Our clinics fit forearm prostheses to adults and need a right-hand myoelectric prosthetic hand with five digits and a powered thumb.
The forearm socket, with battery, electrodes and power switch, already exists and stays as it is.

1. Volume: 200 hands a year. This is a premium product; reliability comes before piece cost.
2. It plugs into the usual quick-disconnect socket. Plug body 34.2 mm across; 35.4 mm over twenty 3 mm balls centred 5.3 mm from the plug's end; collar face 14 mm from that end. The socket's toothed ring enters eight slots, 7 mm wide, in the end face.
3. The socket supplies 7.4 V, at most 5 A, and two muscle signals through a coaxial connector on the axis. Its insert is 14.5 mm across.
4. Collar face to longest fingertip: 205 mm at most. Palm without thumb: 95 mm wide at most.
5. Mass: 463 g at most, which is what the forearm's allowance leaves.
6. It holds a 2 kg object, 0.4 kg a digit, and keeps its grip without current.
7. Grips: fist, key grip, and a three-digit pinch with the other two fingers open. Each finger stops by itself on an uneven object.
8. Unloaded, the fingers close within 1.5 s and the thumb crosses the palm within 2.5 s.
9. The wearer turns the hand on the forearm by hand, 140° or more each way, in steps of 20° or less. Each step holds 2 kg at 80 mm from the axis. The hand comes off without tools, but never within the working range.
10. It survives 45 N on the palm, 30 N on a fingertip from the front and from the side, and 30 N on the thumb.
11. A clinic can change one finger or a worn grip surface without soldering.
12. Daily wear with dust and splashes; no immersion.
13. The wearer can read the hand's state from its back.

## Design

## What the needs ask of each joint

A 0.4 kg share puts 3.9 N on a pad. The longest finger is the hard case: 84.5 mm from knuckle to tip, with the pad's centre 73.5 mm out. A 30 N knock near its tip gives 30 × 73.5 = 2.2 N·m at the knuckle. At the wrist, 2 kg at 80 mm asks 1.57 N·m of every step. No joint may need current to hold.

## Four actuators in an 85 mm palm

One large actuator with balance bars would have to pull for four fingers, 4 × 70 = 280 N, and could not leave two fingers open during a pinch. Motors inside the fingers fail on length: the little finger's first segment is 27.5 mm between joints, and a suitable servo case is 34 mm long.

So each finger has its own bought linear servo, lying lengthwise behind its knuckle. The case is 15 mm wide and its housing 18 mm, which fits knuckles 20 to 21 mm apart. The screw holds without current, and each servo reports its current, so each finger stops by itself. Knuckle, servo and finger form one module that lifts out through the back of the hand.

## Turning 20 mm of stroke into a fist

Two bronze drag links pull on a pin 8.6 mm toward the palm and 11.8 mm ahead of the hinge. That crank uses 20.0 mm of stroke for 90°, so at 15 mm/s a fist takes 1.3 s.

A second motor for the middle joint would add 23 g a finger. A crossed tendon couples the two joints about 1:1 instead, and a torsion spring straightens the tip. In a straight finger the force at the pad is 70 N × 8.5 mm / (73.5 + 38.5 mm) = 5.3 N before friction. This is the weakest position; a fist gives 13 N.

The links lean up to 27° in mid-stroke and push the rod sideways with 70 × tan 27° = 36 N. A thin lead-screw rod should not carry that, so the rod's cross pin runs in two rails on bronze shoes. A clutch in the servo slips at 150 N. The knuckle's front face stops the finger when straight: 2.2 N·m at 7.9 mm is 280 N on about 28 mm², or 10 MPa in nylon.

## A thumb that stays put

The thumb swings through 90° and flexes through 65°. Each axis needs more torque than a small gear motor's 0.056 N·m. A spur pair would need about 8:1; with a 12-tooth pinion of module 0.8 the wheel is some 80 mm across, and it would not lock.

A single-start worm and a 20-tooth wheel do both jobs at 12.6 mm centres. The lead angle is just under 5°, below the 6° friction angle of greased steel on bronze at a coefficient of 0.1. With 42 % efficiency the joint gets 0.056 × 20 × 0.42 = 0.47 N·m, rated at 0.46. At 48 mm that is 9.6 N on the pad, less about 2 N for the soft cover.

Printed bores would not hold the mesh, so one milled aluminium frame carries the worm's ball bearings and the wheel's pin. Both axes use the same drive. Each wheel sits on its hub over a tolerance ring that slips at 1.7 N·m. That is above the running drive's limit of 0.168 × 20 × 0.42 = 1.4 N·m and, in flexion, above the specified knock, 30 N × 42 mm = 1.26 N·m. A harder blow slips the wheel instead of breaking a tooth; the encoder is then zeroed on the stop.

## A wrist that turns, clicks and lets go

The socket's toothed ring holds the crown, and with it the ball cage. The hand turns inside the cage on a bronze sleeve. A friction ring would lose its hold with wear, so ten spring plungers drop into twenty detents, 18° apart. At 12 N each they hold 10 × 12 × 0.0145 = 1.74 N·m; at 18 N, 2.6 N·m.

A release button on the collar could be pressed by a table edge. Instead, a hardened ring stands behind the balls throughout the ±162° range. One click further one way, the hand pushes this ring aside by 9° and the balls sink into its flutes. The first click back lets two springs latch it again.

## Printed nylon, with metal where it slides

At 200 hands a year, moulds for the palm, housings and finger segments in three lengths would not pay. These pieces are powder-printed in PA12, which also allows the crossing tendon channels. Hinge, pin and bush bores are reamed afterwards.

Pivots and most pins are turned from stainless 303. Links and shoes are laser-cut phosphor bronze. The worm and lock ring are hardened 420. Wrist body, crown and cage are turned from 7075 and anodised. Finger and thumb pads are moulded silicone, the palm pad nitrile rubber, and the thumb cover a soft chloroprene with a fold that pays out as the thumb swings.

Servos, gear motors, throated worm wheels, bearings, plungers, bushes, the tendons' dowels and connectors are bought.

## Wires and current

All drives run straight from 7.4 V. If everything stalls, the fingers take 4 × 0.7 = 2.8 A and the thumb motors 1.8 × 6 / 7.4 = 1.5 A. With about 0.2 A for logic and light that is 4.5 A, under the 5 A fuse.

The control board lies between the wrist and the finger modules. Each finger has a three-wire plug and its own resettable fuse. The ring of lamps in the back uses a larger plug that fits no finger socket. The flexion motor's lead is gripped in the phalanx and tied at the palm, with a free loop between.

## Assembly and repair

Finger modules, thumb and wrist are built on the bench. The rotation drive goes into the palm first, then the thumb with its pin and clip, the wrist, the board and the four fingers. The back plate closes the hand with five screws and presses each module into its cradle through a rubber buffer. Then palm pad and thumb cover are bonded on, and the thumb pad is snapped in.

To change a finger, the clinic lifts off the back plate and unplugs its lamps, pulls the finger's own plug and lifts the module out. Finger and thumb pads snap off. Work on the thumb drives means freeing the bonded cover, which I accept because it keeps dirt off the gears.

## Verdicts, by number in the brief

What 9 and 10 say must change is still missing from the model that follows, and no hand can be released until both are in; 5 waits for the buyer's answer.

1. Volume: suits printing and turning. Cost: not costed.
2. Socket: the plug has the stated sizes. To be tested in a real socket, because the released balls still measure about 34.4 mm across, slightly proud of the cage.
3. Supply: met, 4.5 A at worst.
4. Size: met, 186 mm long and 85 mm wide over the palm pad.
5. Mass: missed. I estimate 518 g: fingers 220, thumb 68, palm and back 111, wrist 75, the rest 44. Separate servos and a metal wrist are the price. No cheap change saves 55 g, so I ask the buyer: can the forearm spare them, and about 15 g more for 9 and 10: thrust bearings 6, longer frames and worms 7, the catch 2?
6. Payload: fingers met, 5.3 N before friction against 3.9 N. Thumb flexion met. Thumb rotation is to be tested with the thumb fully opened: 3.9 N at 57 mm plus up to 0.24 N·m for the cover is about 0.46 N·m, all of the rated torque. Holding without current is to be tested under vibration.
7. Grips: met. The pinch lies 2° short of the thumb's end of travel. Grip force is judged from current alone, as the pads have no sensors.
8. Speed: met, 1.3 s and 90 / 48 = 1.9 s.
9. Wrist: the guard against unwanted release is missed. Range and steps are met, ±162° and 18°. Holding is met by 11 % with the weakest plungers. Release needs no tool and lies outside the range. At the -162° end, though, the same 11 % is all that keeps a load from turning the hand on into release, so that needs a trial. A sprung catch on the collar must also block this last click until the wearer slides it toward the fingers, which a table edge pressing on it does not do. Still to be worked out are a stop on the sleeve that the catch meets in this click alone, clear of the two lugs, and room in the collar for its slide and spring.
10. Knocks: missed in the thumb's worm drives, otherwise to be tested; the finger's stop and the thumb's flexion clutch have margin on paper. The worm's small ball bearings have none: that knock puts 1.26 / 0.008 = 158 N along the worm, well above the usual quarter of their static rating. A small thrust ball bearing at each end of the worm must take this load, up to the clutch's 1.7 / 0.008 = 213 N. The gear frames then outgrow their room, so their beds, the thumb pad's pocket and the opened thumb's stop must move, but without a longer thumb, as its rotation has no torque to spare. A sideways 30 N on the fully opened thumb acts at 61 mm, which is 1.8 N·m, and can slip the rotation wheel.
11. Service: met for fingers and snap-on pads; the palm pad must be bonded again.
12. Dust and splashes: to be tested. The finger joints have no seals. The life of the cover's fold also needs a trial.
13. State light: met, a ring of lamps in the back.

design.py (build123d, millimetres) builds the pieces and their assembly, and ends with product, the parts list, where each made piece names the folder of its shop programs. Its other words: bodies: what moves as one, the first standing still; joins: how the copies of a body hold; joints: a tree, each at 0 in the pose drawn; holds_by: the pair that keeps a setting, or hand, or load; flexible: thin and springy; stops: copies that meet at the end of a range; loops: pins that close a linkage; couples: gears, screws, belts and cables; followers: pushed along until they touch; springs: their two ends; cables: drawn only; order: each copy with the way it comes from, and how far; show: about six seconds of the product at work; stands: false if it is held, hung or bolted down; mounted: what a wall, door or bench holds; slings: cloth or cord fast to two bodies; bends: pressed aside as the other moves; part_of: the larger machine; in_place: wound, tied or threaded where it sits; yearly: how many are made in a year; spec: the ratings, loads, sizes and flows of such a product; drives: what moves each axis; tools: tool points with their payload. Part 1 of 3:

FILE: design.py
"""Myoelectric prosthetic hand, right: four exchangeable finger modules, a thumb with two powered axes, a quick-disconnect wrist."""
import math
from bisect import bisect
from functools import cache
from itertools import accumulate

from build123d import *


# The hand stands on its wrist plug: z runs to the fingertips, x to the thumb, and the palm faces -y.
GAP = 0.2  # round a printed piece in its pocket

# ---- Palm. Rows: z, x0, x1, y0, y1, y of the widest line, fullness of the palm side, fullness of the back
PALM = [(17, -24.4, 24.4, -24, 24, 0, 2, 2), (22, -26.6, 27.8, -24.2, 24.3, 0.5, 2.05, 2.1), (28, -30.8, 33.4, -23.4, 24.4, 2, 2.15, 2.5),
        (35, -34.6, 37.8, -21.8, 24.5, 3.5, 2.3, 3), (46, -39.2, 38.8, -19.2, 24.5, 5.5, 2.35, 3.5), (58, -41.2, 39.4, -17, 24.5, 6.5, 2.5, 3.9),
        (72, -42.8, 41, -15, 24.5, 7, 2.75, 4.2), (86, -43.4, 41.2, -14, 24.5, 7, 2.9, 4.2), (100, -43.4, 41, -13.2, 24.2, 7, 3, 4.2),
        (118, -43, 40.6, -12, 23.4, 7, 3, 4)]
PALM_END = {-26: [(-50, 87), (-30, 88), (-11, 92), (9, 95.5), (30, 97.5), (50, 97)],  # the knuckle edge (x, z) at three depths y
            2: [(-50, 93), (-30, 97.5), (-11, 102.5), (9, 106), (30, 106), (50, 104)],
            30: [(-50, 99), (-30, 106), (-11, 111.5), (9, 114), (30, 112.5), (50, 108)]}
WEBS = [(-19, 100.4), (0, 103.4), (18.6, 105)]  # x, z of the peaks between the fingers
PARTING_Y, BACK_START, BACK_WALL = 11, 26.5, 2.2
COLLAR_R, COLLAR_Z, COLLAR_BORE, SHELF_Z = 25.2, 14, 47, 20
BACK_SCREWS = [(18.5, 97.5), (-1.6, 96.5), (-21.1, 90.4), (33.2, 40), (-30.5, 39)]  # x, z; the first three stand between the knuckles
BACK_SEATS = [20.6, 20.6, 20.6, 13.2, 13.2]  # y under their heads
BETWEEN = [((-23, -17.2), (51.6, 81.6)), ((-2.8, 1.2), (54.4, 89.4)), ((16.4, 20.4), (54.4, 91.6))]  # x and z of the open strips between the modules
INSERT_D, INSERT_L = 3.5, 4  # the hole that the M2.5 heat-set insert is sold for; its knurl stands over it and is left plain
M25_CLEAR, PILOT_D = 2.9, 1.7

# ---- Palm pad and its raised bars
PAD_DEPTH, PAD_PROUD, PAD_RIM, BAR_H, BAR_W = 1.1, 0.1, 1.4, 0.45, 4.4
PAD_EDGE = [(-48, 34), (-30, 30.8), (-17, 29.9), (-9.3, 32), (-7, 37.5), (-6.6, 46), (-4.2, 57), (0.6, 66), (10.5, 72), (24, 74.6), (36, 74.6), (48, 73)]  # x, z
PAD_WRAP_Y = 3  # it reaches this far round the sides
BARS = [(-50, -10), (-50, -8), (-50, -6.5), (-50, -4), (-50, -0.5), (-50, 50), (-50, 50), (-17.5, 50)]  # from x to x
BAR_Z, BAR_PITCH, BAR_BEND, BAR_RISE = 35, 8.1, -11, 0.1  # past x = BAR_BEND they climb toward the index finger

# ---- Fingers. A finger's own frame: origin on the knuckle axis, x along that axis, z along the finger, -y to the palm
FINGERS = {  # knuckle x, y, z; splay; roll; size
    "little": (-32.3, 6, 104.7, -4.5, 9, "short"), "ring": (-12.5, 10, 112.3, -3, 4, "medium"),
    "middle": (8.5, 11.5, 115.3, 0, 0, "long"), "index": (28.7, 8.5, 114.3, 0.8, -4, "medium")}
SEGMENTS = {"short": (27.5, 41), "medium": (31.7, 46), "long": (35, 49.5)}  # knuckle to middle joint, and on to the tip
MCP_RANGE, TENDON_RATIO = 90, 1
ROD_Y, ROD_PIN_Z, ANCHOR_PIN = -8.5, -1.5, (0.5, 8.7)
LINK_PIN = (-8.6, 11.8)  # placed so that the servo's stroke gives the whole range
TENDON_PIN, PIN_BOSS_R, ANCHOR_GAP = (1, -18.5), 2.2, 1.7
ADJUSTER, ADJUSTER_D, ADJUSTER_L, ROLLER_WAY = (0.4, -10), 4, 8, 0.8  # y, z of the tip of the screw that tightens the tendon; it goes so far either way
ROLLER_D, ROLLER_L, ROLLER_ENTRY, TENDON_FLOOR = 2.5, 6, (1.7, -14.3), -4.25  # the screw presses on the tendon through a polished roller
LINK_L = math.dist((ROD_Y, ROD_PIN_Z), LINK_PIN)
LINK_T, LINK_X, LINK_R, LINK_WAIST, LINK_HOLE = 0.91, 2.7, 2.3, 2.4, 2.1
ANCHOR_KNURL = (2, 6.2)  # from x to x
ROD_PIN_L, SHOE_HOLE, LINK_SLOT_Z = 9.7, 1.5, 16.3
PIN_D, PIN_HEAD, DIMPLE, PIVOT_D, PIVOT_HEAD, PRESS, PLAY = 2, 4.4, 0.6, 4, 5.6, 0.03, 0.05
BARREL_KEY = 2  # across flats
BUSH_OD, BUSH_L, BUSH_FLANGE, BUSH_T, BUSH_PROUD = 5.5, 3, 9.5, 0.75, 0.1
KNUCKLE_W, MCP_FORK, MCP_HEAD_X, LINK_HEAD_X = 6.2, 6.55, 8.8, 7.9  # half widths
NOSE_W, PIP_FORK, PIP_HEAD_X, ANCHOR_HEAD_X = 5, 5.35, 7.85, 7.65
KNUCKLE_R, CHEEK_R, CHEEK_EDGE, NOSE_R, FORK_R, FINGER_TOP = 6.2, 12.5, 1, 6.6, 8.4, 9.3
CHANNEL_W, CHANNEL_TOP, RAIL_X, RAIL_LIP, CHEEK_WAY = 3.75, -5.2, 5.1, -11.7, 12
SHOE_L, SHOE_W, SHOE_T, SHOE_X = 7.4, 3.4, 1.21, 3.7
PALM_EDGE_Z, BUFFER_D, BUFFER_T, BUFFER_Z, BUFFER_SQUEEZE, ROOF_GAP = -13.6, 8, 2, -19, 0.4, 0.1
EAR, EAR_R, EAR_T, EAR_SCREW, EAR_DRAW = (7.2, -8.3), 1.65, 2, (1.6, 8), 0.3
MCP_DRUM, PIP_DRUM, GROOVE_W, TENDON_D, TENDON_X = 5, 4.6, 2, 1.2, 0.7
NECK_Z, KNUCKLE_END, KNUCKLE_WALL, HOUSING_WALL, SERVO_FIT = -22.5, -35, 1.35, 0.9, 0.15
LINEAR_FACE, LINEAR_L, LINEAR_W, LINEAR_TOP, LINEAR_STEP, LINEAR_TUBE, ROD_D = -25.5, 34, 7.5, 8, -4, 4.5, 5
LINEAR_LEAD = (3, 5.3)  # x, y where its lead leaves
MODULE_END, VEE = LINEAR_FACE - LINEAR_L - 1.2, LINEAR_TUBE + SERVO_FIT + KNUCKLE_WALL  # VEE: from the rod to the lands on which a module lies
SPRING_WIRE, SPRING_R, SPRING_TURNS, SPRING_PITCH, SPRING_LEG, SPRING_OPEN, SPRING_PRELOAD = 0.5, 3, 6, 0.55, 9, 25, 60
# Proximal rows: z (the last three from the middle joint), palm side y, back y, half width, half width of the palm flat and of the back ridge
PROXIMAL_ROOT = [(-11, -12.9, 9.3, 9, 7.6, 4.6), (0, -12.9, 9.3, 9, 7.7, 4.6), (10, -12.9, 9.3, 8.8, 7.2, 4.4)]
PROXIMAL_END = [(-10, -10.2, 9.2, 8.3, 4.9, 3.7), (-4, -8.2, 9.1, 8, 3.9, 3.5), (8, -7.6, 9, 7.8, 3.9, 3.5)]
# Distal rows: z (the second list from the tip), half width, palm side y, back y, fullness
DISTAL_ROOT = [(-10, 8, -9.2, 9.1, 3.4), (0, 8, -9, 9.1, 3.4), (9.5, 7.8, -6.6, 8.9, 3.2)]
DISTAL_TIP = [(-25, 7.1, -5.3, 7.2, 2.9), (-17, 6.9, -6.6, 5.3, 2.8), (-11, 6.7, -9, 3.3, 2.7), (-7, 6.3, -10.6, 1.2, 2.5), (-4, 5.5, -11.3, -1.2, 2.3),
              (-1.6, 4, -11, -3.7, 2.1), (-0.3, 1.9, -9.6, -6, 2), (0, 0.6, -8.4, -7.2, 2)]
TIP_SEAT = [(-5.8, -22), (-2.9, -19.5), (-3.1, -15), (-4.2, -10), (-6.6, -4.5), (-10, 1)]  # y, z from the tip
TIP_FLOOR = [(0.9, -21), (-0.3, -11), (-4, -3)]
TIP_KEY = [(4.4, -20.6), (4.4, -7.2), (0, -3.7)]  # x, z from the tip
TIP_BEAD = (-1.1, -19.4, -12)  # y, and from z to z, of the beads on the flanks of the key
PAD_GRIP, BEAD_R, BEAD_H = 0.4, 0.7, 0.5  # a pad's hole is so much smaller than its peg; its beads snap so deep into the pocket's walls
PEG_D, PEG_Z, PEG_TOP, PAD_GROOVES = 2.2, -11.5, -6.6, (-3.6, -7)

# ---- Thumb. Its frame: origin on the rotation axis, y outward along the thumb's root, x along the flexion axis
THUMB_AXIS, THUMB_BEARING, THUMB_SWING, THUMB_FLEX = (19, -16.5), 73, (-80, 10), (-45, 20)  # bearing: from -y toward +x
THUMB_PIVOT, FLEX_TILT = (15.5, 55.5), 15.3  # y, z; the lean of the motor in the phalanx
PHALANX = [(-3, 8, 9, 17, 4), (7.5, 9.2, 6.2, 24, 3.2), (18.5, 9, 10.3, 28.3, 2.1), (27, 8.8, 11.8, 29.4, 2), (36.5, 9.1, 11.6, 29.9, 2.2),
           (46.5, 9.4, 11, 29.7, 2.3), (55.5, 9, 11.2, 28.9, 2.3), (61.5, 7.2, 12.4, 27, 2.2), (64.8, 4.2, 15, 24, 2), (65.8, 1, 18.4, 20.4, 2)]
THUMB_SEAT = [(11, 33), (15.8, 37), (18, 44), (18.5, 52), (19.6, 60), (23.4, 67)]  # it runs over the tip, so that a pinch lands on the pad
THUMB_FLOOR = [(22, 37), (22.6, 50), (22, 63)]
THUMB_KEY = [(4.5, 38.5), (4.5, 58), (0, 62)]
THUMB_BEAD = (20.8, 40, 52)
THUMB_PEG_D, THUMB_PEG_Z, THUMB_PEG_ROOT, THUMB_PEG_TOP, EJECT_D = 4, 48, 23.5, 16, 2
SWING_Z, HUB_TOP, HUB_R, LUG_FOOT_Z, TOP_LUG = 42.3, 56.4, 4.5, 31.8, (57.3, 62.8)  # the rotation wheel's middle, the metacarpal's hub, the palm's two lugs
BONE_W, BONE_SLOT, BONE_R, THUMB_FORK_R, THUMB_W = 5.65, 3.15, 7.8, 6, 9.6  # half widths and radii of metacarpal and phalanx at their hinge
EYE_R, EYE_WRAP = 7.2, -22  # the metacarpal's eye round its bush; a wall ties it to the foot, round the frame's tongue up to this angle from +x
THUMB_PIN_L, THUMB_PIN_HEAD, CLIP_Z, CLIP_D, CLIP_GROOVE, CLIP_T = 31, (5.2, 0.8), 56.6, 7, (3.2, 0.7), 0.6
GUARD_R, WHEEL_WAY, OPEN_STOP = (9.5, 10.6), -21, (12.2, 190, 256)  # the guards round both wheels, and the wedge that the opened thumb meets; angles from +y
STOP_FACE, OVERRUN = -11.5, 2  # y of the palm's face beside the wheel; the thumb meets its stops so many degrees past its range
THUMB_BAY = (7.9, 32, 67)  # x0, z0, z1 of the opening in the palm

# ---- Worm drive, the same on both thumb axes. Its frame: origin in the worm's middle, the ring nut toward +z, the wheel toward -y.
# One milled frame carries the worm's two ball bearings and the wheel's pin, so no printed face sets the mesh; the ring nut takes out the end play.
# The hardened worm bears along a line on the throated wheel: 310 MPa at the rated 0.46 N m, 440 at 0.95, with one tooth carrying.
MODULE, WHEEL_TEETH, WHEEL_W, WHEEL_OUTER, WHEEL_BORE, BACKLASH, PRESSURE_ANGLE = 0.8, 20, 6, 9, 10, 0.06, 20  # the backlash of each
WORM_D, WORM_L, WORM_EDGE, WORM_JOURNAL, WORM_SHOULDER = 9.2, 7.6, 0.8, 5, 6.2
WORM_LEAD = math.pi * MODULE  # an angle just under 5 degrees: the wheel cannot turn the worm
WORM_TIP, WORM_ROOT, WHEEL_R = WORM_D / 2 + MODULE, WORM_D / 2 - 1.25 * MODULE, MODULE * WHEEL_TEETH / 2
CENTRES = WHEEL_R + WORM_D / 2
BEARINGS, BEARING_W, RACE_D, JOURNAL_FIT = {"Small": (9, -7.1), "Large": (11, 5.6)}, 3, 6.5, 0.008  # outside diameter, z
WORM_Z = (BEARINGS["Small"][1], BEARINGS["Large"][1] + BEARING_W)
NUT_THREAD, NUT_T, NUT_KEY, NUT_TAPPED, NUT_BORED = (12, 0.5), 2.2, 8, 8.2, 7.4  # the thread and its hole end at these z
FRAME_W, FRAME_H, FRAME_Z, FRAME_NOSE, FRAME_LIP = 7.4, 6.8, (-8, WORM_Z[1] + NUT_T), 5.4, 8  # half width and height; the small end's half height, and its opening
FRAME_BEVEL, FRAME_EDGE, FRAME_FORK, TONGUE_R, TONGUE_ROOT = (1.5, 5), 1.5, 5.9, 4.5, 3.3  # the bevel and its broken edges spare the cover
WINDOW_Y, WINDOW_Z, WINDOW_CORNER, FRAME_SCREW_AT, FRAME_SCREW = -4, (-6.3, 7.6), 2.1, (4.8, 1.6), (2, 5, 4.5)  # the screw: y, z; diameter, length, head
# The wheel sits on its hub over a tolerance ring, which slips at 1.7 N m: above the running drive's stall (1.4), and at 35 N on the pad, with 140 MPa in the tooth
CLUTCH_HEAD, CLUTCH_GROOVE, SLIP_RING_W, SLIP_RING_T, SLIP_WAVES, KNURL_FIT = 11, 9, 5, 0.2, 12, 0.06
CLUTCH_END = FRAME_FORK - PLAY
MOTOR_W, MOTOR_H, MOTOR_GEARS, MOTOR_L, MOTOR_BOSS, MOTOR_LEAD = 12, 10, 9, 30, (4, 0.8), 26  # an N20 gear motor; its lead leaves so far behind its face
SHAFT_D, SHAFT_FLAT, SHAFT_L, SHAFT_FIT, MOTOR_WALL, ROOF_T = 3, 2.5, 10, 0.04, 1.1, 1.2
MOTOR_FACES = (FRAME_Z[0] - 0.1, FRAME_Z[1] + 0.1)  # of the rotation and the flexion motor; each hangs on its shaft, and its pocket takes only the torque
STRAP_AT, STRAP_PITCH, STRAP_T, STRAP_END, STRAP_HOLE = (1.2, -19.7), 20, 0.91, 2.5, 2.5  # x, z of its middle
FLEX_LEAD, LEAD_GRIP, TIE_Y, TIE = (18.3, 64.6), 0.15, -9.9, (2.5, 1)  # x, z where the flexion motor's lead enters the palm; the strap of its tie

# ---- Thumb cover. Spokes run round it: on the palm (bearing, z) of the flange's edge and of the seam; how far the dome swells there
COVER = [((33, 73.6), (38, 70.4), 3.5), ((54, 73.6), (54, 70), 2.5), ((80, 70.5), (71, 67.5), 2.5), ((97, 61), (83, 60), 3), ((100, 47), (87, 47), 4),
         ((92, 33), (79, 35.5), 5.5), ((70, 25.6), (62, 30.6), 6), ((50, 25), (46, 30.2), 9), ((30, 25), (30, 30.8), 12), ((11, 25.4), (15, 32.8), 13),
         ((-5, 30), (5.5, 37.6), 12), ((-9, 40), (2.5, 45), 11), ((-4.5, 53), (4, 54.5), 10), ((2, 64), (12, 63.5), 8), ((16, 70.7), (25, 69), 5.5)]
COVER_WALL, COVER_SINK, CUFF_START = 1, 0.7, -84
FOLD = {0: (2, 0, 3.5), 1: (5.5, 0.5, 6.5), 2: (8, 1, 8), 3: (5, 1, 5), 4: (1, 0, 1)}  # by spoke: a fold behind the thumb, which pays out as it swings
EASE = {6: (0.6, 0, -0.3), 7: (0.5, -1, -0.5), 8: (0.5, -2, -1), 9: (0.8, -1.7, -0.5), 12: (0, -1, 0), 13: (0, -1, 0.5)}  # by spoke: room over the thumb's root
CUFF = [(7.6, 16.6, 13), (12.4, 18.1, 12.1), (18, 19.2, 11), (23, 20, 10.1), (27.2, 20.6, 9.8)]  # z and y from the pivot, radius
CUFF_TILT, CUFF_HOOPS, CUFF_RINGS, CUFF_RING_H = (25, 8), 19, (1, 3, 14, 16), 0.4

# ---- Wrist plug for the usual quick-disconnect socket of myoelectric forearms (Ottobock 10S4 coupling insert and its like):
# 35.4 over the balls, 14 out of the collar; try it in the socket before a lot is made.
# The socket's plain groove takes the balls, and its toothed ring holds the crown, and so the cage, against turning. The hand turns in the cage.
# A ring behind the balls holds them out, and two springs keep it there. One click past the last working position the hand
# pushes the ring aside and comes off; with the first click back the springs latch it again. Off the arm, the cage is turned by the sleeve's two lugs.
CAGE_D, CAGE_BORE, CAGE_ROOM, CAGE_FOOT, CAGE_H, CAGE_RECESS = 34.2, 26.9, 29.6, 0.8, 7.4, (32.3, 2.6)
BALLS, BALL_D, BALL_RING, BALL_Z, BALL_POCKET, BALL_CLOCK = 20, 3, 16.2, 5.3, 3.175, 16
BALL_GIVE, LOCK_BORE, LOCK_D, LOCK_Z, CLICK = 0.5, 27, 29.3, (4.2, 7.2), 360 / BALLS
LOCK_THROW = CLICK / 2
LATCH_WIRE, LATCH_D, LATCH_COILS, LATCH_FREE, LATCH_L = 0.3, 2, 14, 10, 8.2  # each spring presses with 2.2 N, and 4.9 N at the release
LATCH_R, LATCH_ANGLES, LATCH_ROOF, HORN_T, HORN_R, HORN_Z = 14.5, (87.6, 267.6), 9.6, 1.6, 15.7, (7.5, 9.3)  # where they lie, and the ring's horns on which they press
TOOTH_W, TOOTH_R, TOOTH_CLOCK, KEY_R, RELIEF_D = 3, 11.65, BALL_CLOCK - LOCK_THROW, 11.2, 1.191  # the ring's tooth, and the cage's key in the same slot
WRIST_TURN, STEP_R, STEP_TOP, STEP_CUTTER = 162, 11.5, 7.5, 2.381  # the working range either way; the tooth runs in a step of the journal
SLEEVE_BORE, SLEEVE_FOOT, SLEEVE_TOP, SLEEVE_SEAT, JOURNAL_D, JOURNAL_Z = 25, 2.7, 12.3, CAGE_BORE - PLAY, 24.88, 4.4
NECK_D, WRIST_NECK_Z, LUG_D, LUG_FOOT, LUG_SPAN, LUG_CLOCK, FLANGE_D, FLANGE_Z = 35, SLEEVE_TOP + GAP, 38.4, 9.8, 50, 5, 46.7, 17
NECK_GROOVE = (33.6, 0.7)  # diameter and width, under the lugs
WRIST_BORE, COAX_SEAT = 14.5, (16.4, 15.5)
CROWN_D, CROWN_BOSS, CROWN_FACE, CROWN_TEETH, CROWN_SLOT, CROWN_FLOOR = 32.2, 17.6, 0.3, 8, 7, 1.7
CROWN_BORE, CROWN_TOP, NOTCH_R = 18.3, LOCK_Z[0] - GAP, KEY_R - 0.7
RETAINER_FLANGE, RETAINER_THREAD, RETAINER_TOP, RETAINER_RELIEF, RETAINER_KEY = 19.6, (17, 0.5), 8.7, (16.3, 1.6), (1.2, 3.4)  # the key's holes: diameter, z
WRIST_SCREW_R, PLUNGER_R, PLUNGER_COUNT, DETENT_D = 20.6, 14.5, 10, 2  # ten plungers hold 1.7 to 2.6 N m; the rated 2 kg at 80 mm ask 1.6

# ---- Boards. Places are (x, z) in the hand
BOARD_X, BOARD_Z, BOARD_Y, BOARD_T, BOARD_NOTCH = (-18.6, 28.4), (27.6, 49.8), 5.3, 1.2, (-3, 13, 29.6)  # the wrist wires pass through the notch
BOARD_HOLES, BOARD_HOLE_D, BOARD_TAB, BOARD_LEDGE = [(-15.3, 30.9), (25.5, 30.9)], 2.4, (14, 51.6), (-15, 1, 48.7)  # the tab, from x and up to z, lies on the bay's wall
BAY = (-22.5, 29, 50.2, -1)  # x0, x1, z1, floor y
SOCKETS = {"little": (-11, 37.4), "ring": (-3, 45), "middle": (11, 45), "index": (24.2, 38.4)}
MOTOR_SOCKETS = {"rotation": (-11.6, 45), "flexion": (19.8, 45)}
WRIST_SOCKET, LIGHT_SOCKET, LIGHT_SOCKET_BOX = (5, 35), (4.2, 43.6), (7, 4.25, 4.05)  # the light's 5 V plug is larger than the fingers' sockets, and latches
SOCKET_BOX, MOTOR_SOCKET_BOX, SIDE_SOCKET_BOX, WRIST_SOCKET_BOX, PLUG_OUT = (5, 2.9, 4.25), (8, 2.9, 4.25), (4.6, 4.1, 1.75), (17.4, 5.75, 7), 1.6
DISPLAY, BEZEL_R, RING_R, RING_IN_R, RING_Y, RING_T, DIFFUSER_Y, DIFFUSER_T, BEZEL_Y = (-1, 65), 27.5, 19.6, 12.6, 22.7, 1, 24.8, 1.5, 26.5
DIFFUSER_R = RING_R + 1
RING_SOCKET = (3.6, -14.6)  # from the display's centre
WIRE_D, MOTOR_LEAD_D, WRIST_WIRE_D = 0.7, 1.5, 1


# ---------------------------------------------------------------- skins
def polar(radius, degrees):
    return radius * math.cos(math.radians(degrees)), radius * math.sin(math.radians(degrees))


def flow(rows, count):
    """Rows at even steps on curves that pass through the given ones without overshooting them."""
    steps = [math.hypot(b[0] - a[0], max(abs(v - u) for u, v in zip(a[1:4], b[1:4]))) for a, b in zip(rows, rows[1:])]
    rates = [[(v - u) / h for u, v in zip(a, b)] for a, b, h in zip(rows, rows[1:], steps)]
    slopes = [rates[0], *([2 * p * q / (p + q) if p * q > 0 else 0 for p, q in zip(a, b)] for a, b in zip(rates, rates[1:])), rates[-1]]
    run, out = [0, *accumulate(steps)], []
    for i in range(count):
        s = i * run[-1] / (count - 1)
        k = min(bisect(run, s), len(steps)) - 1
        t, h = (s - run[k]) / steps[k], steps[k]
        out.append([(1 + 2 * t) * (1 - t) ** 2 * a + t * (1 - t) ** 2 * h * p + t * t * (3 - 2 * t) * b + t * t * (t - 1) * h * q
                    for a, b, p, q in zip(rows[k], rows[k + 1], slopes[k], slopes[k + 1])])
    return out


def oval_point(row, bearing):
    """A point of a full oval section; the bearing runs from the palm side (0) over +x (90) to the back (180)."""
    z, x0, x1, y0, y1, mid, palm_side, back = row
    c, s = polar(1, bearing)
    n = palm_side if c > 0 else back
    reach = (abs(c) ** n + abs(s) ** n) ** (-1 / n)
    return Vector((x0 + x1) / 2 + (x1 - x0) / 2 * s * reach, mid - c * reach * (mid - y0 if c > 0 else y1 - mid), z)


def hoop(points):
    return Wire([Edge.make_spline(points, periodic=True, parameters=list(range(len(points) + 1)))])


PALM_ROWS = flow(PALM, 400)


def palm_point(bearing, z, lift=0.0):
    """A point on the palm's skin, or lifted off it."""
    def on_skin(b, height):
        k = min(max(bisect(PALM_ROWS, [height]), 1), len(PALM_ROWS) - 1)
        low, high = PALM_ROWS[k - 1], PALM_ROWS[k]
        return oval_point([u + (v - u) * (height - low[0]) / (high[0] - low[0]) for u, v in zip(low, high)], b)
    normal = (on_skin(bearing + 1, z) - on_skin(bearing - 1, z)).cross(on_skin(bearing, z + 1) - on_skin(bearing, z - 1)).normalized()
    return on_skin(bearing, z) + normal * lift


@cache
def palm_skin(lift=0.0):
    """The palm's outer body, or one that lies so far outside or inside it."""
    hoops = []
    for row in flow(PALM, 20):
        points = [palm_point(175 + 10 * k, row[0], lift) for k in range(36)]
        hoops.append(hoop([Vector(p.X, p.Y, row[0]) for p in points]))
    return Solid.make_loft(hoops)


def digit_skin(rows):
    """A fingertip's or thumb's body through rows of z, half width, palm side y, back y and fullness."""
    ovals = [(z, -w, w, y0, y1, (y0 + y1) / 2, n, n) for z, w, y0, y1, n in flow(rows, 34)]
    return Solid.make_loft([hoop([oval_point(row, 180 + 15 * k) for k in range(24)]) for row in ovals])


@cache
def distal_skin(size):
    return digit_skin(DISTAL_ROOT + [(SEGMENTS[size][1] + z, *rest) for z, *rest in DISTAL_TIP])


@cache
def phalanx_skin():
    return digit_skin(PHALANX)


def proximal_skin(size):
    """Flat on the palm side, barrelled at the flanks, chamfered up to a ridge on the back."""
    sections = []
    for z, y0, y1, w, flat, ridge in flow(PROXIMAL_ROOT + [(SEGMENTS[size][0] + z, *rest) for z, *rest in PROXIMAL_END], 12):
        edges = [Edge.make_line((-flat, y0, z), (flat, y0, z)), Edge.make_line((ridge, y1, z), (-ridge, y1, z))]
        for s in (1, -1):
            flank = [(s * flat, y0, z), (s * (w - 0.25 * (w - flat)), y0 * 0.6, z), (s * w, 0, z), (s * (w - 0.9), y1 - 2.1, z)]
            edges += [Edge.make_spline(flank, parameters=[0, 1, 2.3, 3.6]), Edge.make_line(flank[-1], (s * ridge, y1, z))]
        sections.append(Wire(edges))
    return Solid.make_loft(sections)


@cache
def beyond_palm():
    """All that lies past the palm's knuckle edge."""
    sections = []
    for y, line in PALM_END.items():
        edge = [(x, y, z) for x, z in line]
        corners = [edge[-1], (edge[-1][0], y, 130), (edge[0][0], y, 130), edge[0]]
        sections.append(Wire([Edge.make_spline(edge, parameters=list(range(len(edge)))), *(Edge.make_line(a, b) for a, b in zip(corners, corners[1:]))]))
    return Solid.make_loft(sections)


def cover_hoops():
    """The thumb cover's outside and inside, each as bands of hoops from the flange over the dome to the cuff's end."""
    rows = flow(CUFF, CUFF_HOOPS)
    mitres = [COVER_WALL * (0.4 + Vector(FOLD.get(k, (0, 0, 0))).length / 6) for k in range(len(COVER))]  # the wall keeps its thickness at the roots of the fold

    def on_palm(share, lift, mitre=0.0):
        shares = [share + mitre * more / (palm_point(*e) - palm_point(*s)).length for (e, s, _), more in zip(COVER, mitres)]
        return [palm_point(e[0] + (s[0] - e[0]) * t, e[1] + (s[1] - e[1]) * t, lift) for (e, s, _), t in zip(COVER, shares)]

    def on_thumb(i, grow=0.0, mitre=0.0):
        (z, y, radius), tilt = rows[i], CUFF_TILT[0] + (CUFF_TILT[1] - CUFF_TILT[0]) * i / (CUFF_HOOPS - 1)
        place = THUMB * PIVOT * Pos(0, y, z) * Rot(-tilt, 0, 0)
        return [(place * Pos(*polar(radius + grow, CUFF_START - 360 * k / len(COVER)), -mitre * more)).position for k, more in enumerate(mitres)]

    flange, spokes = [on_palm(k / 2, COVER_WALL - COVER_SINK) for k in range(3)], []
    for n, ((_, seam, swell), a, d, up) in enumerate(zip(COVER, flange[-1], on_thumb(0), on_thumb(4))):
        span, bulge = d - a, Vector((FOLD | EASE).get(n, (0, 0, 0)))
        steep = min(span.length / 40, 0.9) ** 2  # long spokes meet the cuff in line with it
        b = a + (palm_point(*seam, swell) - palm_point(*seam)) + span * 0.15
        c = d - ((up - d).normalized() * steep + span.normalized() * (1 - steep)) * span.length * 0.36
        spokes.append([a * (1 - t) ** 3 + b * 3 * t * (1 - t) ** 2 + c * 3 * t * t * (1 - t) + d * t ** 3 + bulge * math.sin(math.pi * t) ** 1.5 for t in (k / 10 for k in range(11))])
    dome = [list(points) for points in zip(*spokes)]
    ends = sorted({0, CUFF_HOOPS - 1, *(i + s for i in CUFF_RINGS for s in (-1, 1))})
    cuff = [[on_thumb(a), on_thumb(a + 1, CUFF_RING_H), on_thumb(b)] if a + 1 in CUFF_RINGS else [on_thumb(i) for i in range(a, b + 1, max((b - a) // 3, 1))] for a, b in zip(ends, ends[1:])]
    inner_flange = [on_palm(k / 2, -COVER_SINK, k / 3) for k in range(3)]
    inner_cuff = [on_thumb(i, -COVER_WALL, i == 0) for i in range(0, CUFF_HOOPS, 6)]
    inner_dome = [[p + (ring[(k + 1) % len(ring)] - ring[k - 1]).cross(after[k] - before[k]).normalized() * COVER_WALL for k, p in enumerate(ring)]
                  for before, ring, after in zip(dome, dome[1:], dome[2:])]
    return [flange, dome, *cuff], [inner_flange, [inner_flange[-1], *inner_dome, inner_cuff[0]], inner_cuff]


def sheet_through(hoops):
    return Shell.make_loft([hoop(points) for points in hoops], ruled=len(hoops) == 2).faces()


# ---------------------------------------------------------------- features that many pieces share
def block(x, y, z, mode=Mode.ADD):
    """A box between pairs of coordinates."""
    add(Solid.make_box(abs(x[1] - x[0]), abs(y[1] - y[0]), abs(z[1] - z[0]), Plane((min(x), min(y), min(z)))), mode=mode)


def peg(at, way, d, length, mode=Mode.ADD):
    add(Solid.make_cylinder(d / 2, length, Plane(at, z_dir=way)), mode=mode)


def hole(at, way, d, depth):
    peg(at, way, d, depth, Mode.SUBTRACT)


def countersink(at, way, head, d):
    """A 90 degree seat for a head whose face lies at the point, with room above it."""
    add(Solid.make_cone(head / 2, d / 2 - 0.1, (head - d) / 2 + 0.1, Plane(at, z_dir=way)), mode=Mode.SUBTRACT)
    hole(at, -Vector(way), head, 5)


def across(sketch, x0, x1, mode=Mode.ADD):
    """Extrudes a side view (y, z) from x0 to x1."""
    extrude(Plane.YZ.offset(min(x0, x1)) * sketch, amount=abs(x1 - x0), dir=(1, 0, 0), mode=mode)


def both_sides(sketch, x0, x1, mode=Mode.SUBTRACT):
    across(sketch, x0, x1, mode)
    across(sketch, -x0, -x1, mode)


def through(sketch, y0, y1, mode=Mode.ADD):
    """Extrudes a palm view (x, z) from y0 to y1."""
    extrude(Plane.XZ.offset(-y0) * sketch, amount=y1 - y0, dir=(0, 1, 0), mode=mode)


def along(sketch, z0, z1, mode=Mode.ADD):
    """Extrudes a cross-section (x, y) from z0 to z1."""
    extrude(Plane.XY.offset(min(z0, z1)) * sketch, amount=abs(z1 - z0), dir=(0, 0, 1), mode=mode)


def outline(*corners, discs=()):
    """A sketch through corners (u, v) or (u, v, radius), joined with discs (u, v, radius)."""
    points = [c[:2] for c in corners]
    if sum(a[0] * b[1] - a[1] * b[0] for a, b in zip(points, points[1:] + points[:1])) < 0:
        points.reverse()
    with BuildSketch() as sketch:
        if points:
            Polygon(*points, align=None)
        for u, v, radius in (c for c in corners if len(c) == 3):
            fillet(sketch.vertices().sort_by_distance((u, v, 0))[0], radius)
        for u, v, radius in discs:
            with Locations((u, v)):
                Circle(radius)
    return sketch.sketch


def curved(curve, *corners):
    """A sketch bounded by a spline and by straight lines through the corners."""
    with BuildSketch() as sketch:
        with BuildLine():
            Spline(*curve)
            Polyline(curve[-1], *corners, curve[0])
        make_face()
    return sketch.sketch


def sector(radius, start, end):
    with BuildSketch() as sketch:
        with BuildLine():
            ThreePointArc(*(polar(radius, angle) for angle in (start, (start + end) / 2, end)))
            Polyline(polar(radius, end), (0, 0), polar(radius, start))
        make_face()
    return sketch.sketch


def turned(*corners):
    """Revolves a half section (radius, z) about z."""
    revolve(Plane.XZ * outline(*corners), Axis.Z)


def bush_seats(y, z, half):
    """A bore along x with a recess for a bush's flange in each face."""
    hole((-half - 1, y, z), (1, 0, 0), BUSH_OD, 2 * half + 2)
    for s in (1, -1):
        hole((s * (half + BUSH_PROUD - BUSH_T), y, z), (s, 0, 0), BUSH_FLANGE + GAP, 1)


def pivot_bore(y, z, head_x):
    hole((-14, y, z), (1, 0, 0), PIVOT_D, 28)
    for s in (1, -1):
        countersink((s * head_x, y, z), (-s, 0, 0), PIVOT_HEAD, PIVOT_D)


def pin_bore(y, z, head_x, d):
    hole((-12, y, z), (1, 0, 0), d, 24)
    countersink((head_x, y, z), (-1, 0, 0), PIN_HEAD, PIN_D)


def worm_gap(radius):
    """The width of the worm's groove at that radius."""
    return WORM_LEAD / 2 + BACKLASH + (2 * radius - WORM_D) * math.tan(math.radians(PRESSURE_ANGLE))


def rectangle(x, y, corner=None):
    return outline(*((u, v, corner) if corner else (u, v) for u, v in ((x[0], y[0]), (x[1], y[0]), (x[1], y[1]), (x[0], y[1]))))


def disc(radius, at=(0, 0)):
    return outline(discs=[(*at, radius)])


def shaft_section(grow=0.0):
    """The motor's D shaft, its flat toward +y."""
    return disc(SHAFT_D / 2 + grow) & rectangle((-SHAFT_D, SHAFT_D), (-SHAFT_D, SHAFT_FLAT - SHAFT_D / 2 + grow))


def gearbox_section(grow=0.0, corner=None):
    w, h = MOTOR_W / 2 + grow, MOTOR_H / 2 + grow
    return rectangle((-w, w), (-h, h), corner)


def can_section(grow=0.0):
    return disc(MOTOR_W / 2 + grow) & gearbox_section(grow)


def frame_side():
    """The gear frame's side view (y, z): the worm's housing, and the tongue that reaches to the wheel's axis."""
    (z0, z1), h, r, (dy, dz) = FRAME_Z, FRAME_H, TONGUE_R, FRAME_BEVEL
    return outline((-CENTRES, -r), (-FRAME_NOSE, -r, TONGUE_ROOT), (-FRAME_NOSE, z0), (h - dy, z0), (h, z0 + dz), (h, z1), (-h, z1), (-h, r, TONGUE_ROOT), (-CENTRES, r), discs=[(-CENTRES, 0, r)])


def frame_screw_seat(face, way):
    hole(face, way, FRAME_SCREW[0] + 0.1, THUMB_W - FRAME_W + 0.5)
    countersink(face, way, FRAME_SCREW[2], FRAME_SCREW[0] + 0.1)


def hexagon(radius, at=(0, 0)):
    return outline(*((at[0] + u, at[1] + v) for u, v in (polar(radius, 60 * k) for k in range(6))))


def servo_section(grow, top=0.0):
    """The linear servo's cross-section, grown on all sides: motor box above, screw tube below."""
    w, t, step = LINEAR_W + grow, LINEAR_TUBE + grow, LINEAR_STEP - grow
    high, r = LINEAR_TOP + grow + top, 1.5 + grow
    return outline((t, ROD_Y), (t, step - 1.5), (w, step + 1, 1 + grow), (w, high, r), (-w, high, r), (-w, step + 1, 1 + grow), (-t, step - 1.5), (-t, ROD_Y), discs=[(0, ROD_Y, t)])


def module_section(wall, roof=0.0, grow=0.0, top=0.0):
    """A housing round the servo, with the ears for its two screws."""
    (x, y), r = EAR, EAR_R + grow
    ears = outline((-x - r, y - r, r - 0.05), (x + r, y - r, r - 0.05), (x + r, 0), (-x - r, 0))
    return servo_section(SERVO_FIT + wall + grow, roof + top) + ears


def under_vee(x0, x1):
    """What lies under the two lands of 45 degrees, from x0 to x1 on either side."""
    apex = ROD_Y - VEE * math.sqrt(2)
    return [outline((s * x0, apex + x0), (s * x1, apex + x1), (s * x1, apex), (s * x0, apex)) for s in (1, -1)]


def shoulder(s, grow=0.0):
    """The corner (x, z) that the knuckle's block gives up on that side to the back plate's screws."""
    w, z = KNUCKLE_W + grow, NECK_Z + grow / 2
    return outline((s * w, z), (s * (w + 4), z - 4), (s * (w + 4), z + 1), (s * w, z + 1))


# ---------------------------------------------------------------- where things stand
KNUCKLES = {name: Pos(x, y, z) * Rot(0, splay, 0) * Rot(0, 0, roll) for name, (x, y, z, splay, roll, _) in FINGERS.items()}
MIDDLE_JOINTS = {name: KNUCKLES[name] * Pos(0, 0, SEGMENTS[FINGERS[name][5]][0]) for name in FINGERS}
TIPS = {name: MIDDLE_JOINTS[name] * Pos(0, 0, SEGMENTS[FINGERS[name][5]][1]) for name in FINGERS}
THUMB = Pos(*THUMB_AXIS) * Rot(0, 0, THUMB_BEARING + 180)
PIVOT = Pos(0, *THUMB_PIVOT)
SWING_WORM = Plane((THUMB_AXIS[0], THUMB_AXIS[1] + CENTRES, SWING_Z), x_dir=(0, 0, -1), z_dir=(1, 0, 0)).location
FLEX_WORM = Rot(-FLEX_TILT, 0, 0) * Pos(0, CENTRES, 0)  # from the pivot
WHEEL = Plane((0, -CENTRES, 0), x_dir=(0, 1, 0), z_dir=(1, 0, 0)).location  # from its worm
SWING_SCREW = (SWING_WORM * Pos(THUMB_W, *FRAME_SCREW_AT)).position  # it holds the frame from below
STRAP = SWING_WORM * Plane((STRAP_AT[0], MOTOR_H / 2 + GAP, STRAP_AT[1]), x_dir=(1, 0, 0), z_dir=(0, 1, 0)).location
STRAP_SCREWS = [STRAP * Pos(s * STRAP_PITCH / 2, 0, STRAP_T) for s in (1, -1)]
WRIST_SCREWS = [polar(WRIST_SCREW_R, 45 + 90 * k) for k in range(4)]
PLUNGERS = [polar(PLUNGER_R, CLICK + 360 * k / PLUNGER_COUNT) for k in range(PLUNGER_COUNT)]
BALL_ANGLES = [BALL_CLOCK + 360 * k / BALLS for k in range(BALLS)]
DETENTS = [polar(PLUNGER_R, CLICK * k) for k in range(BALLS)]
LATCHES = [Rot(0, 0, angle) * Pos(LATCH_R, -LATCH_L / 2, (CAGE_H + LATCH_ROOF) / 2) * Rot(-90, 0, 0) for angle in LATCH_ANGLES]


# ---------------------------------------------------------------- palm
def above_parting(rebate=0.0):
    return Solid.make_box(120, 30, 120, Plane((-60, PARTING_Y, BACK_START + rebate)))


def knuckle_notch(name, drop=0.0):
    """The notch (x, z) in which a finger swings; it runs out through the side of the palm at the outer fingers."""
    left, right = (16 if name == outer else 11.5 for outer in ("little", "index"))
    low = -CHEEK_R - 0.9 - drop
    return outline((-7.6, low), (7.6, low), (right, low + right - 7.6), (right, 20), (-left, 20), (-left, low + left - 7.6))


@cache
def cradle(name, lifted):
    """The room for one finger module in the hand's frame; if lifted, also its way out through the back."""
    top, floor, w, heads = 25 if lifted else 0, RAIL_LIP - GAP, KNUCKLE_W + GAP, KNUCKLE_END - EAR_DRAW - EAR_T - 2
    with BuildPart() as room:
        along(servo_section(SERVO_FIT + HOUSING_WALL + GAP, top), MODULE_END - GAP, heads)
        along(module_section(KNUCKLE_WALL, HOUSING_WALL - 0.1, GAP, top), KNUCKLE_END - GAP, NECK_Z + GAP)
        along(module_section(KNUCKLE_WALL, HOUSING_WALL - KNUCKLE_WALL, GAP, top), heads, KNUCKLE_END - GAP)
        if not lifted and (roll := FINGERS[name][4]):  # the plate comes off straight, though the module leans
            side, lean = -math.copysign(1, roll), abs(math.tan(math.radians(roll)))
            for half, y, z in ((LINEAR_W + SERVO_FIT + HOUSING_WALL, 7, (MODULE_END - GAP, heads)), (LINEAR_W + SERVO_FIT + KNUCKLE_WALL, 7.8, (heads, NECK_Z + GAP))):
                along(outline((0, y), (side * (half + GAP - 0.1), y), (side * (half + GAP - 0.1 + 12 * lean), y - 12), (0, y - 12)), *z)
        for s in (1, -1):
            through(shoulder(s, 4 * GAP if not lifted and s * FINGERS[name][4] < 0 else GAP), -20, 40, Mode.SUBTRACT)
        along(outline((-CHANNEL_W, floor - 0.9), (CHANNEL_W, floor - 0.9), (w, floor), (w, FINGER_TOP + ROOF_GAP + top), (-w, FINGER_TOP + ROOF_GAP + top), (-w, floor)), NECK_Z - GAP, 0)
        if not lifted and roll:
            along(outline((0, FINGER_TOP), (side * (w - 0.1), FINGER_TOP), (side * (w - 0.1 + 12 * lean), FINGER_TOP - 12), (0, FINGER_TOP - 12)), NECK_Z - 2, 0)
        # The module lies without play on two pairs of lands; the back plate presses it there through a rubber buffer
        for x, z in (((3.2, 5.3), (KNUCKLE_END, KNUCKLE_END + 4)), ((4.6, w + 0.1), (PALM_EDGE_Z - 4, PALM_EDGE_Z))):
            for land in under_vee(*x):
                along(land, *z, Mode.SUBTRACT)
        with BuildPart() as swing:
            through(knuckle_notch(name), -30, FINGER_TOP + 0.4 + top)
            if not lifted:
                across(outline((-30, -20), (0, -20), (12, -5), (12, 30), (-30, 30)), -20, 20, Mode.INTERSECT)
        add(swing.part)
    return KNUCKLES[name] * room.part


def between_modules():
    """No wall stands between two servos."""
    for x, z in BETWEEN:
        block(x, (5, 19), z, Mode.SUBTRACT)


def pad_outline(grow):
    return curved([(x + grow * 0.7, z - grow * 0.7) for x, z in PAD_EDGE], (PAD_EDGE[-1][0] + grow * 0.7, 120), (PAD_EDGE[0][0] + grow * 0.7, 120))


def cover_recess():
    """The shallow bed of the thumb cover's flange."""
    way = Vector(*polar(1, -50))
    rim = [palm_point(b + (b - s[0]) * 0.02, z + (z - s[1]) * 0.03) for (b, z), s, _ in COVER]
    return Solid.extrude(Face(hoop([p + way * (60 - p.dot(way)) for p in rim])), way * -52) - palm_skin(-COVER_SINK)


@cache
def board_bay():
    with BuildPart() as bay:
        through(outline((BAY[0], BACK_START + 0.6, 4), (BAY[1], BACK_START + 0.6, 4), (BAY[1], BAY[2]), (BAY[0], BAY[2])), BAY[3], 30)
        add(palm_skin(-1.6), mode=Mode.INTERSECT)
    return bay.part


def drive_bed():
    """The room of the rotation drive, in its worm's frame: gear frame and motor go in as one from the back of the hand."""
    w, face, back = MOTOR_W / 2 + GAP, MOTOR_FACES[0], 20
    with BuildPart() as bed:
        block((-FRAME_W - GAP, FRAME_W), (-CENTRES - TONGUE_R - GAP, back), (FRAME_Z[0] - GAP, FRAME_Z[1] + GAP))
        along(gearbox_section(GAP), face - MOTOR_GEARS - GAP, face)
        along(can_section(GAP) + rectangle((-w, w), (0, back)), face - MOTOR_L - GAP, face)
        extrude(SWING_WORM.inverse() * STRAP * strap_outline(GAP), amount=back, dir=(0, 1, 0))
    return bed.part


@cache
def past_pad(rim):
    """All that lies beyond the pad's upper edge, where the palm keeps a rim so wide."""
    with BuildPart() as past:
        add(Pos(0, 0, -rim) * beyond_palm())
        for name in FINGERS:
            extrude(KNUCKLES[name] * (Plane.XZ.offset(-10) * knuckle_notch(name, rim)), amount=40, dir=Plane(KNUCKLES[name]).y_dir * -1)
    return past.part

def make_palm_plate():
    ax, ay = THUMB_AXIS
    with BuildPart() as bed:  # of the pad
        through(pad_outline(0.1), -30, PAD_WRAP_Y + 0.1)
        add(past_pad(PAD_RIM - 0.1), mode=Mode.SUBTRACT)
        add(palm_skin(-PAD_DEPTH), mode=Mode.SUBTRACT)
    with BuildPart() as opening:  # in which the thumb's root swings
        x0, z0, z1 = THUMB_BAY
        through(outline((x0, z0 + 3, 2), (x0 + 8, z0, 2), (50, z0), (50, z1), (x0 + 8, z1, 3), (x0, z1 - 7, 3)), -35, -3)
        block((0, 32.5), (-7.3, 0), (30, 70), Mode.SUBTRACT)
        block((0, ax), (STOP_FACE, 0), (30, SWING_Z + BONE_W), Mode.SUBTRACT)
    with BuildPart() as plate:
        add(palm_skin())
        turned((0, COLLAR_Z), (COLLAR_R + 0.2, COLLAR_Z, 0.8), (COLLAR_R + 0.2, COLLAR_Z + 2), (COLLAR_R - 0.1, COLLAR_Z + 3), (COLLAR_R - 0.1, SHELF_Z), (22, SHELF_Z + 5), (0, SHELF_Z + 5))
        add([beyond_palm(), above_parting()], mode=Mode.SUBTRACT)
        for x, z in WEBS:
            through(outline((x - 8, z - 7), (x + 8, z - 7), (x, z + 0.3, 1.2)), -11, 0)
        add(opening.part, mode=Mode.SUBTRACT)
        add(bed.part, mode=Mode.SUBTRACT)
        add(cover_recess(), mode=Mode.SUBTRACT)
        for name in FINGERS:
            add(cradle(name, True), mode=Mode.SUBTRACT)
        between_modules()
        # Thumb lugs, and the pin's bore
        for z in ((LUG_FOOT_Z, SWING_Z - FRAME_W), TOP_LUG):
            along(outline((ax - HUB_R, ay), (ax + HUB_R, ay), (ax + HUB_R, -7), (ax - HUB_R, -7), discs=[(ax, ay, HUB_R)]), *z)
        hole((ax, ay, TOP_LUG[1]), (0, 0, -1), PIVOT_D, THUMB_PIN_L + 0.4)
        # Board bay with two posts and two ledges, and under it the rotation drive: the bosses of its strap, and the wall for its screw
        add(board_bay(), mode=Mode.SUBTRACT)
        block((BOARD_TAB[0] - 2 * GAP, BAY[1]), (BOARD_Y, 30), (BAY[2] - 1, BOARD_TAB[1] + 2 * GAP), Mode.SUBTRACT)
        block(BOARD_LEDGE[:2], (BAY[3] - 1, BOARD_Y), (BOARD_LEDGE[2], BAY[2] + 0.5))
        for x, z in BOARD_HOLES:
            peg((x, BAY[3] - 1, z), (0, 1, 0), 5, BOARD_Y - BAY[3] + 1)
            hole((x, BOARD_Y, z), (0, -1, 0), PILOT_D, 6.5)
        for screw in STRAP_SCREWS:
            peg(screw.position, (0, -1, 0), 2 * STRAP_END, 4)
            hole(screw.position, (0, -1, 0), PILOT_D, 7.4)
        block((SWING_SCREW.X - 3.5, BAY[1] + 0.5), (BAY[3] - 1, SWING_SCREW.Y + 3), (SWING_SCREW.Z, SWING_Z - FRAME_W))
        frame_screw_seat(SWING_SCREW, (0, 0, 1))
        for d, depth in ((FRAME_SCREW[2] + 2 * GAP, SWING_SCREW.Z - SHELF_Z), (FRAME_SCREW[2] + 1.6, 1.2)):
            hole(SWING_SCREW, (0, 0, -1), d, depth)
        add(SWING_WORM * drive_bed(), mode=Mode.SUBTRACT)
        # Cable ways
        block((BAY[0] - 4, BAY[0] + 1), (PARTING_Y - 1, PARTING_Y + 1), (40, 45), Mode.SUBTRACT)
        block((FLEX_LEAD[0] - 4.3, FLEX_LEAD[0] + 4.3), (-10, 12), (TOP_LUG[1], FLEX_LEAD[1] + 1.8), Mode.SUBTRACT)  # wide enough for the plug
        # Wrist recess, with its shelf, a chamber for the wires' slack, room for the plungers' tails, and four inserts
        turned_room = Plane.XZ * outline((0, COLLAR_Z - 1), (COLLAR_BORE / 2 + 1.4, COLLAR_Z - 1), (COLLAR_BORE / 2, COLLAR_Z + 0.4), (COLLAR_BORE / 2, SHELF_Z), (0, SHELF_Z))
        revolve(turned_room, Axis.Z, mode=Mode.SUBTRACT)
        along(outline((-10.5, -5, 3), (12, -5, 3), (12, 12.5, 3), (-10.5, 12.5, 3)), SHELF_Z - 1, BACK_START + 0.9, Mode.SUBTRACT)
        for x, y in PLUNGERS:
            hole((x, y, SHELF_Z), (0, 0, 1), 4.8, 2.2)
        for x, y in WRIST_SCREWS:
            hole((x, y, SHELF_Z), (0, 0, 1), INSERT_D, INSERT_L + 1.5)
        for x, z in BACK_SCREWS:
            hole((x, PARTING_Y, z), (0, -1, 0), INSERT_D, INSERT_L + 1.5)
    return plate.part


def make_back_plate():
    cx, cz = DISPLAY
    with BuildPart() as hollow:  # over the board and the leads
        through(outline((-27, BACK_START + 1.8, 5), (29, BACK_START + 1.8, 5), (29, 44), (34, 46), (34, 56), (-27, 56)), PARTING_Y - 1, RING_Y - 1.2)
        add(palm_skin(-BACK_WALL), mode=Mode.INTERSECT)
    with BuildPart() as plate:
        add(palm_skin())
        loft([Plane.XZ.offset(-y) * hexagon(r, DISPLAY) for y, r in ((BEZEL_Y - 4, BEZEL_R + 3), (BEZEL_Y, BEZEL_R - 4.5))])
        add(above_parting(GAP), mode=Mode.INTERSECT)
        add([beyond_palm(), hollow.part], mode=Mode.SUBTRACT)
        for name in FINGERS:
            add(cradle(name, False), mode=Mode.SUBTRACT)
        between_modules()
        # The display's recess round a raised, faceted centre
        through(hexagon(RING_R + 0.25, DISPLAY) - hexagon(RING_IN_R - 0.25, DISPLAY), RING_Y, 30, Mode.SUBTRACT)
        through(hexagon(DIFFUSER_R + 0.25, DISPLAY) - hexagon(RING_IN_R - 0.25, DISPLAY), DIFFUSER_Y, 30, Mode.SUBTRACT)
        loft([Plane.XZ.offset(-y) * hexagon(r, DISPLAY) for y, r in ((BEZEL_Y - 0.5, RING_IN_R - 2.4), (BEZEL_Y + 1.4, 5.8))])
        u, v = cx + RING_SOCKET[0], cz + RING_SOCKET[1]
        block((u - 3.2, u + 3.2), (RING_Y - 4, RING_Y + 0.1), (v - 8.5, v + 2.7), Mode.SUBTRACT)
        for (x, z), seat in zip(BACK_SCREWS, BACK_SEATS):
            hole((x, PARTING_Y - 1, z), (0, 1, 0), M25_CLEAR, 20)
            hole((x, seat, z), (0, 1, 0), 5, 20)
    return plate.part


def bar_outline(k):
    (x0, x1), z = BARS[k], BAR_Z + k * BAR_PITCH
    rise = lambda x: z + BAR_RISE * max(x - BAR_BEND, 0)
    if x1 < BAR_BEND + 8:
        return outline((x0, z - BAR_W / 2), (x1 - BAR_W / 2, z - BAR_W / 2), (x1 - BAR_W / 2, z + BAR_W / 2), (x0, z + BAR_W / 2), discs=[(x1 - BAR_W / 2, z, BAR_W / 2)])
    r = BAR_W / 2
    return outline((x0, z - r, r - 0.2), (BAR_BEND, z - r, 40), (x1, rise(x1) - r, r - 0.2), (x1, rise(x1) + r, r - 0.2), (BAR_BEND, z + r, 40), (x0, z + r, r - 0.2))


@cache
def make_palm_pad():
    with BuildPart() as lands:  # between the bars
        block((-47, 47), (-30, 10), (25, 110))
        for k in range(len(BARS)):
            through(bar_outline(k), -31, PAD_WRAP_Y - 1.5, Mode.SUBTRACT)
        add(palm_skin(PAD_PROUD), mode=Mode.SUBTRACT)
    with BuildPart() as pad:
        through(pad_outline(0), -30, PAD_WRAP_Y)
        add(palm_skin(PAD_PROUD + BAR_H), mode=Mode.INTERSECT)
        add(lands.part, mode=Mode.SUBTRACT)
        add(past_pad(PAD_RIM), mode=Mode.SUBTRACT)
        add(palm_skin(-PAD_DEPTH), mode=Mode.SUBTRACT)
    return pad.part


def strap_outline(grow=0.0):
    """It lies across the motor, and keeps it in its bed."""
    with BuildSketch() as strap:
        SlotCenterToCenter(STRAP_PITCH, 2 * (STRAP_END + grow))
    return strap.sketch


def make_motor_strap():
    with BuildPart() as strap:
        extrude(strap_outline(), amount=STRAP_T)
        for s in (1, -1):
            hole((s * STRAP_PITCH / 2, 0, 0), (0, 0, 1), STRAP_HOLE, STRAP_T)
    return strap.part


def make_diffuser():
    with BuildPart() as diffuser:
        extrude(hexagon(DIFFUSER_R) - hexagon(RING_IN_R), amount=DIFFUSER_T)
    return diffuser.part


# ---------------------------------------------------------------- finger module
def make_knuckle_housing():
    front, (py, pz), (ay, az) = math.sqrt(CHEEK_R ** 2 - KNUCKLE_R ** 2), TENDON_PIN, ADJUSTER
    with BuildSketch() as cheek:
        Circle(CHEEK_R)
        with Locations((0, KNUCKLE_R)):
            Rectangle(40, 40, align=(Align.MAX, Align.MAX), mode=Mode.INTERSECT)
        fillet(cheek.vertices().sort_by_distance((-front, KNUCKLE_R, 0))[0], 4)
        Circle(KNUCKLE_R)
    with BuildPart() as cheeks:
        both_sides(cheek.sketch, CHANNEL_W, KNUCKLE_W, Mode.ADD)
        fillet([edge for edge in cheeks.edges() - cheeks.edges().filter_by(Axis.X) if abs(edge.center().Y) > 0.1], CHEEK_EDGE)
    with BuildPart() as housing:
        along(module_section(KNUCKLE_WALL, HOUSING_WALL), KNUCKLE_END, NECK_Z)
        for s in (1, -1):
            through(shoulder(s), -20, 20, Mode.SUBTRACT)
        add(cheeks.part)
        across(cheek.sketch, -CHANNEL_W, CHANNEL_W)
        block((-KNUCKLE_W, KNUCKLE_W), (RAIL_LIP, FINGER_TOP), (NECK_Z, 0))  # its front face above the hinge is the finger's stop
        for s in (1, -1):
            along(outline((s * 4.4, FINGER_TOP), (s * 8, FINGER_TOP), (s * 8, FINGER_TOP - 2.2)), PALM_EDGE_Z, 1, Mode.SUBTRACT)
        for land in under_vee(4.6, KNUCKLE_W + 1):
            along(land, NECK_Z, PALM_EDGE_Z + GAP, Mode.SUBTRACT)
        hole((0, FINGER_TOP + ROOF_GAP + BUFFER_SQUEEZE - BUFFER_T, BUFFER_Z), (0, 1, 0), BUFFER_D + 2 * GAP, 5)
        # Servo pocket, with room for the motor housing's tongue, and the pilots of its screws
        along(servo_section(SERVO_FIT), KNUCKLE_END - 1, LINEAR_FACE, Mode.SUBTRACT)
        block((-5.1, 5.1), (LINEAR_TOP, LINEAR_TOP + SERVO_FIT + HOUSING_WALL + 0.1), (KNUCKLE_END - 1, KNUCKLE_END + 5.3), Mode.SUBTRACT)
        for s in (1, -1):
            hole((s * EAR[0], EAR[1], KNUCKLE_END), (0, 0, 1), 0.75 * EAR_SCREW[0], EAR_SCREW[1] - 1)
        # Way of the rod and links; the shoes' rails open into the servo's pocket, from where the whole crosshead slides in
        block((-CHANNEL_W, CHANNEL_W), (-20, CHANNEL_TOP), (NECK_Z, 10), Mode.SUBTRACT)
        block((-CHANNEL_W, CHANNEL_W), (ROD_Y - 3.2, CHANNEL_TOP), (LINEAR_FACE - 1, NECK_Z + 1), Mode.SUBTRACT)
        block((-RAIL_X, RAIL_X), (ROD_Y - (SHOE_W + GAP) / 2, ROD_Y + (SHOE_W + GAP) / 2), (KNUCKLE_END - 1, ROD_PIN_Z + SHOE_L / 2 + GAP), Mode.SUBTRACT)
        way = (PIN_D + GAP) / 2  # the link pin dips into the lips in a closed fist; the shoes bridge this notch
        across(Rot(0, 0, MCP_RANGE) * Pos(*LINK_PIN) * Rot(0, 0, 30) * (disc(way) + rectangle((0, 6), (-way, way))), -KNUCKLE_W, KNUCKLE_W, Mode.SUBTRACT)
        # Tendon drum and channel, a window through which the loop is laid on its pin, and the adjuster's pilot
        groove = outline((CHANNEL_TOP - 1, 9), (7.4, 9), (7.4, -3), (3, az + 3), (3, az - 3), (4, pz + 2), (4, pz - 3), (CHANNEL_TOP - 1, pz - 3), (CHANNEL_TOP - 1, pz + 4), (TENDON_FLOOR, pz + 6), (TENDON_FLOOR, 0), (CHANNEL_TOP - 1, 0))
        across(groove - disc(MCP_DRUM), -GROOVE_W, GROOVE_W, Mode.SUBTRACT)
        # The roller's guide under the adjuster; it comes in from the window, over the guide's wall, before the adjuster shuts that way
        wide, half, (ey, ez) = (-ROLLER_L / 2 - GAP / 2, ROLLER_L / 2 + GAP / 2), (ROLLER_D + GAP) / 2, ROLLER_ENTRY
        block(wide, (ay - ROLLER_D - ROLLER_WAY, ey + half), (az - half, az + half), Mode.SUBTRACT)
        block(wide, (ey - half, ey + half), (ez, az), Mode.SUBTRACT)
        block(wide, (CHANNEL_TOP - 1, ey + half), (ez - half, ez + half), Mode.SUBTRACT)
        hole((-8, py, pz), (1, 0, 0), PIN_D - PRESS, 16)
        hole((0, FINGER_TOP, az), (0, -1, 0), 0.85 * ADJUSTER_D, FINGER_TOP)
        bush_seats(0, 0, KNUCKLE_W)
    return housing.part


def make_motor_housing():
    """Its two screws draw the servo against the knuckle before the housings meet."""
    mouth = KNUCKLE_END - EAR_DRAW
    with BuildPart() as housing:
        along(servo_section(SERVO_FIT + HOUSING_WALL), MODULE_END, mouth)
        along(module_section(HOUSING_WALL), mouth - EAR_T, mouth)
        block((-5, 5), (LINEAR_TOP + SERVO_FIT, LINEAR_TOP + SERVO_FIT + HOUSING_WALL), (mouth - 1, mouth + 5))
        along(servo_section(SERVO_FIT), LINEAR_FACE - LINEAR_L, mouth, Mode.SUBTRACT)
        for s in (1, -1):
            hole((s * EAR[0], EAR[1], mouth), (0, 0, -1), EAR_SCREW[0] + GAP, EAR_T)
        x, y = LINEAR_LEAD  # the plug passes through this window
        block((x - 2.8, x + 2.8), (y - 1.7, y + 1.7), (MODULE_END - 1, MODULE_END + 2), Mode.SUBTRACT)
    return housing.part


def shoe_outline():
    return rectangle((-SHOE_L / 2, SHOE_L / 2), (-SHOE_W / 2, SHOE_W / 2), 0.5)


def make_rail_shoe():
    with BuildPart() as shoe:
        extrude(shoe_outline(), amount=SHOE_T)
        hole((0, 0, 0), (0, 0, 1), SHOE_HOLE, SHOE_T)
    return shoe.part
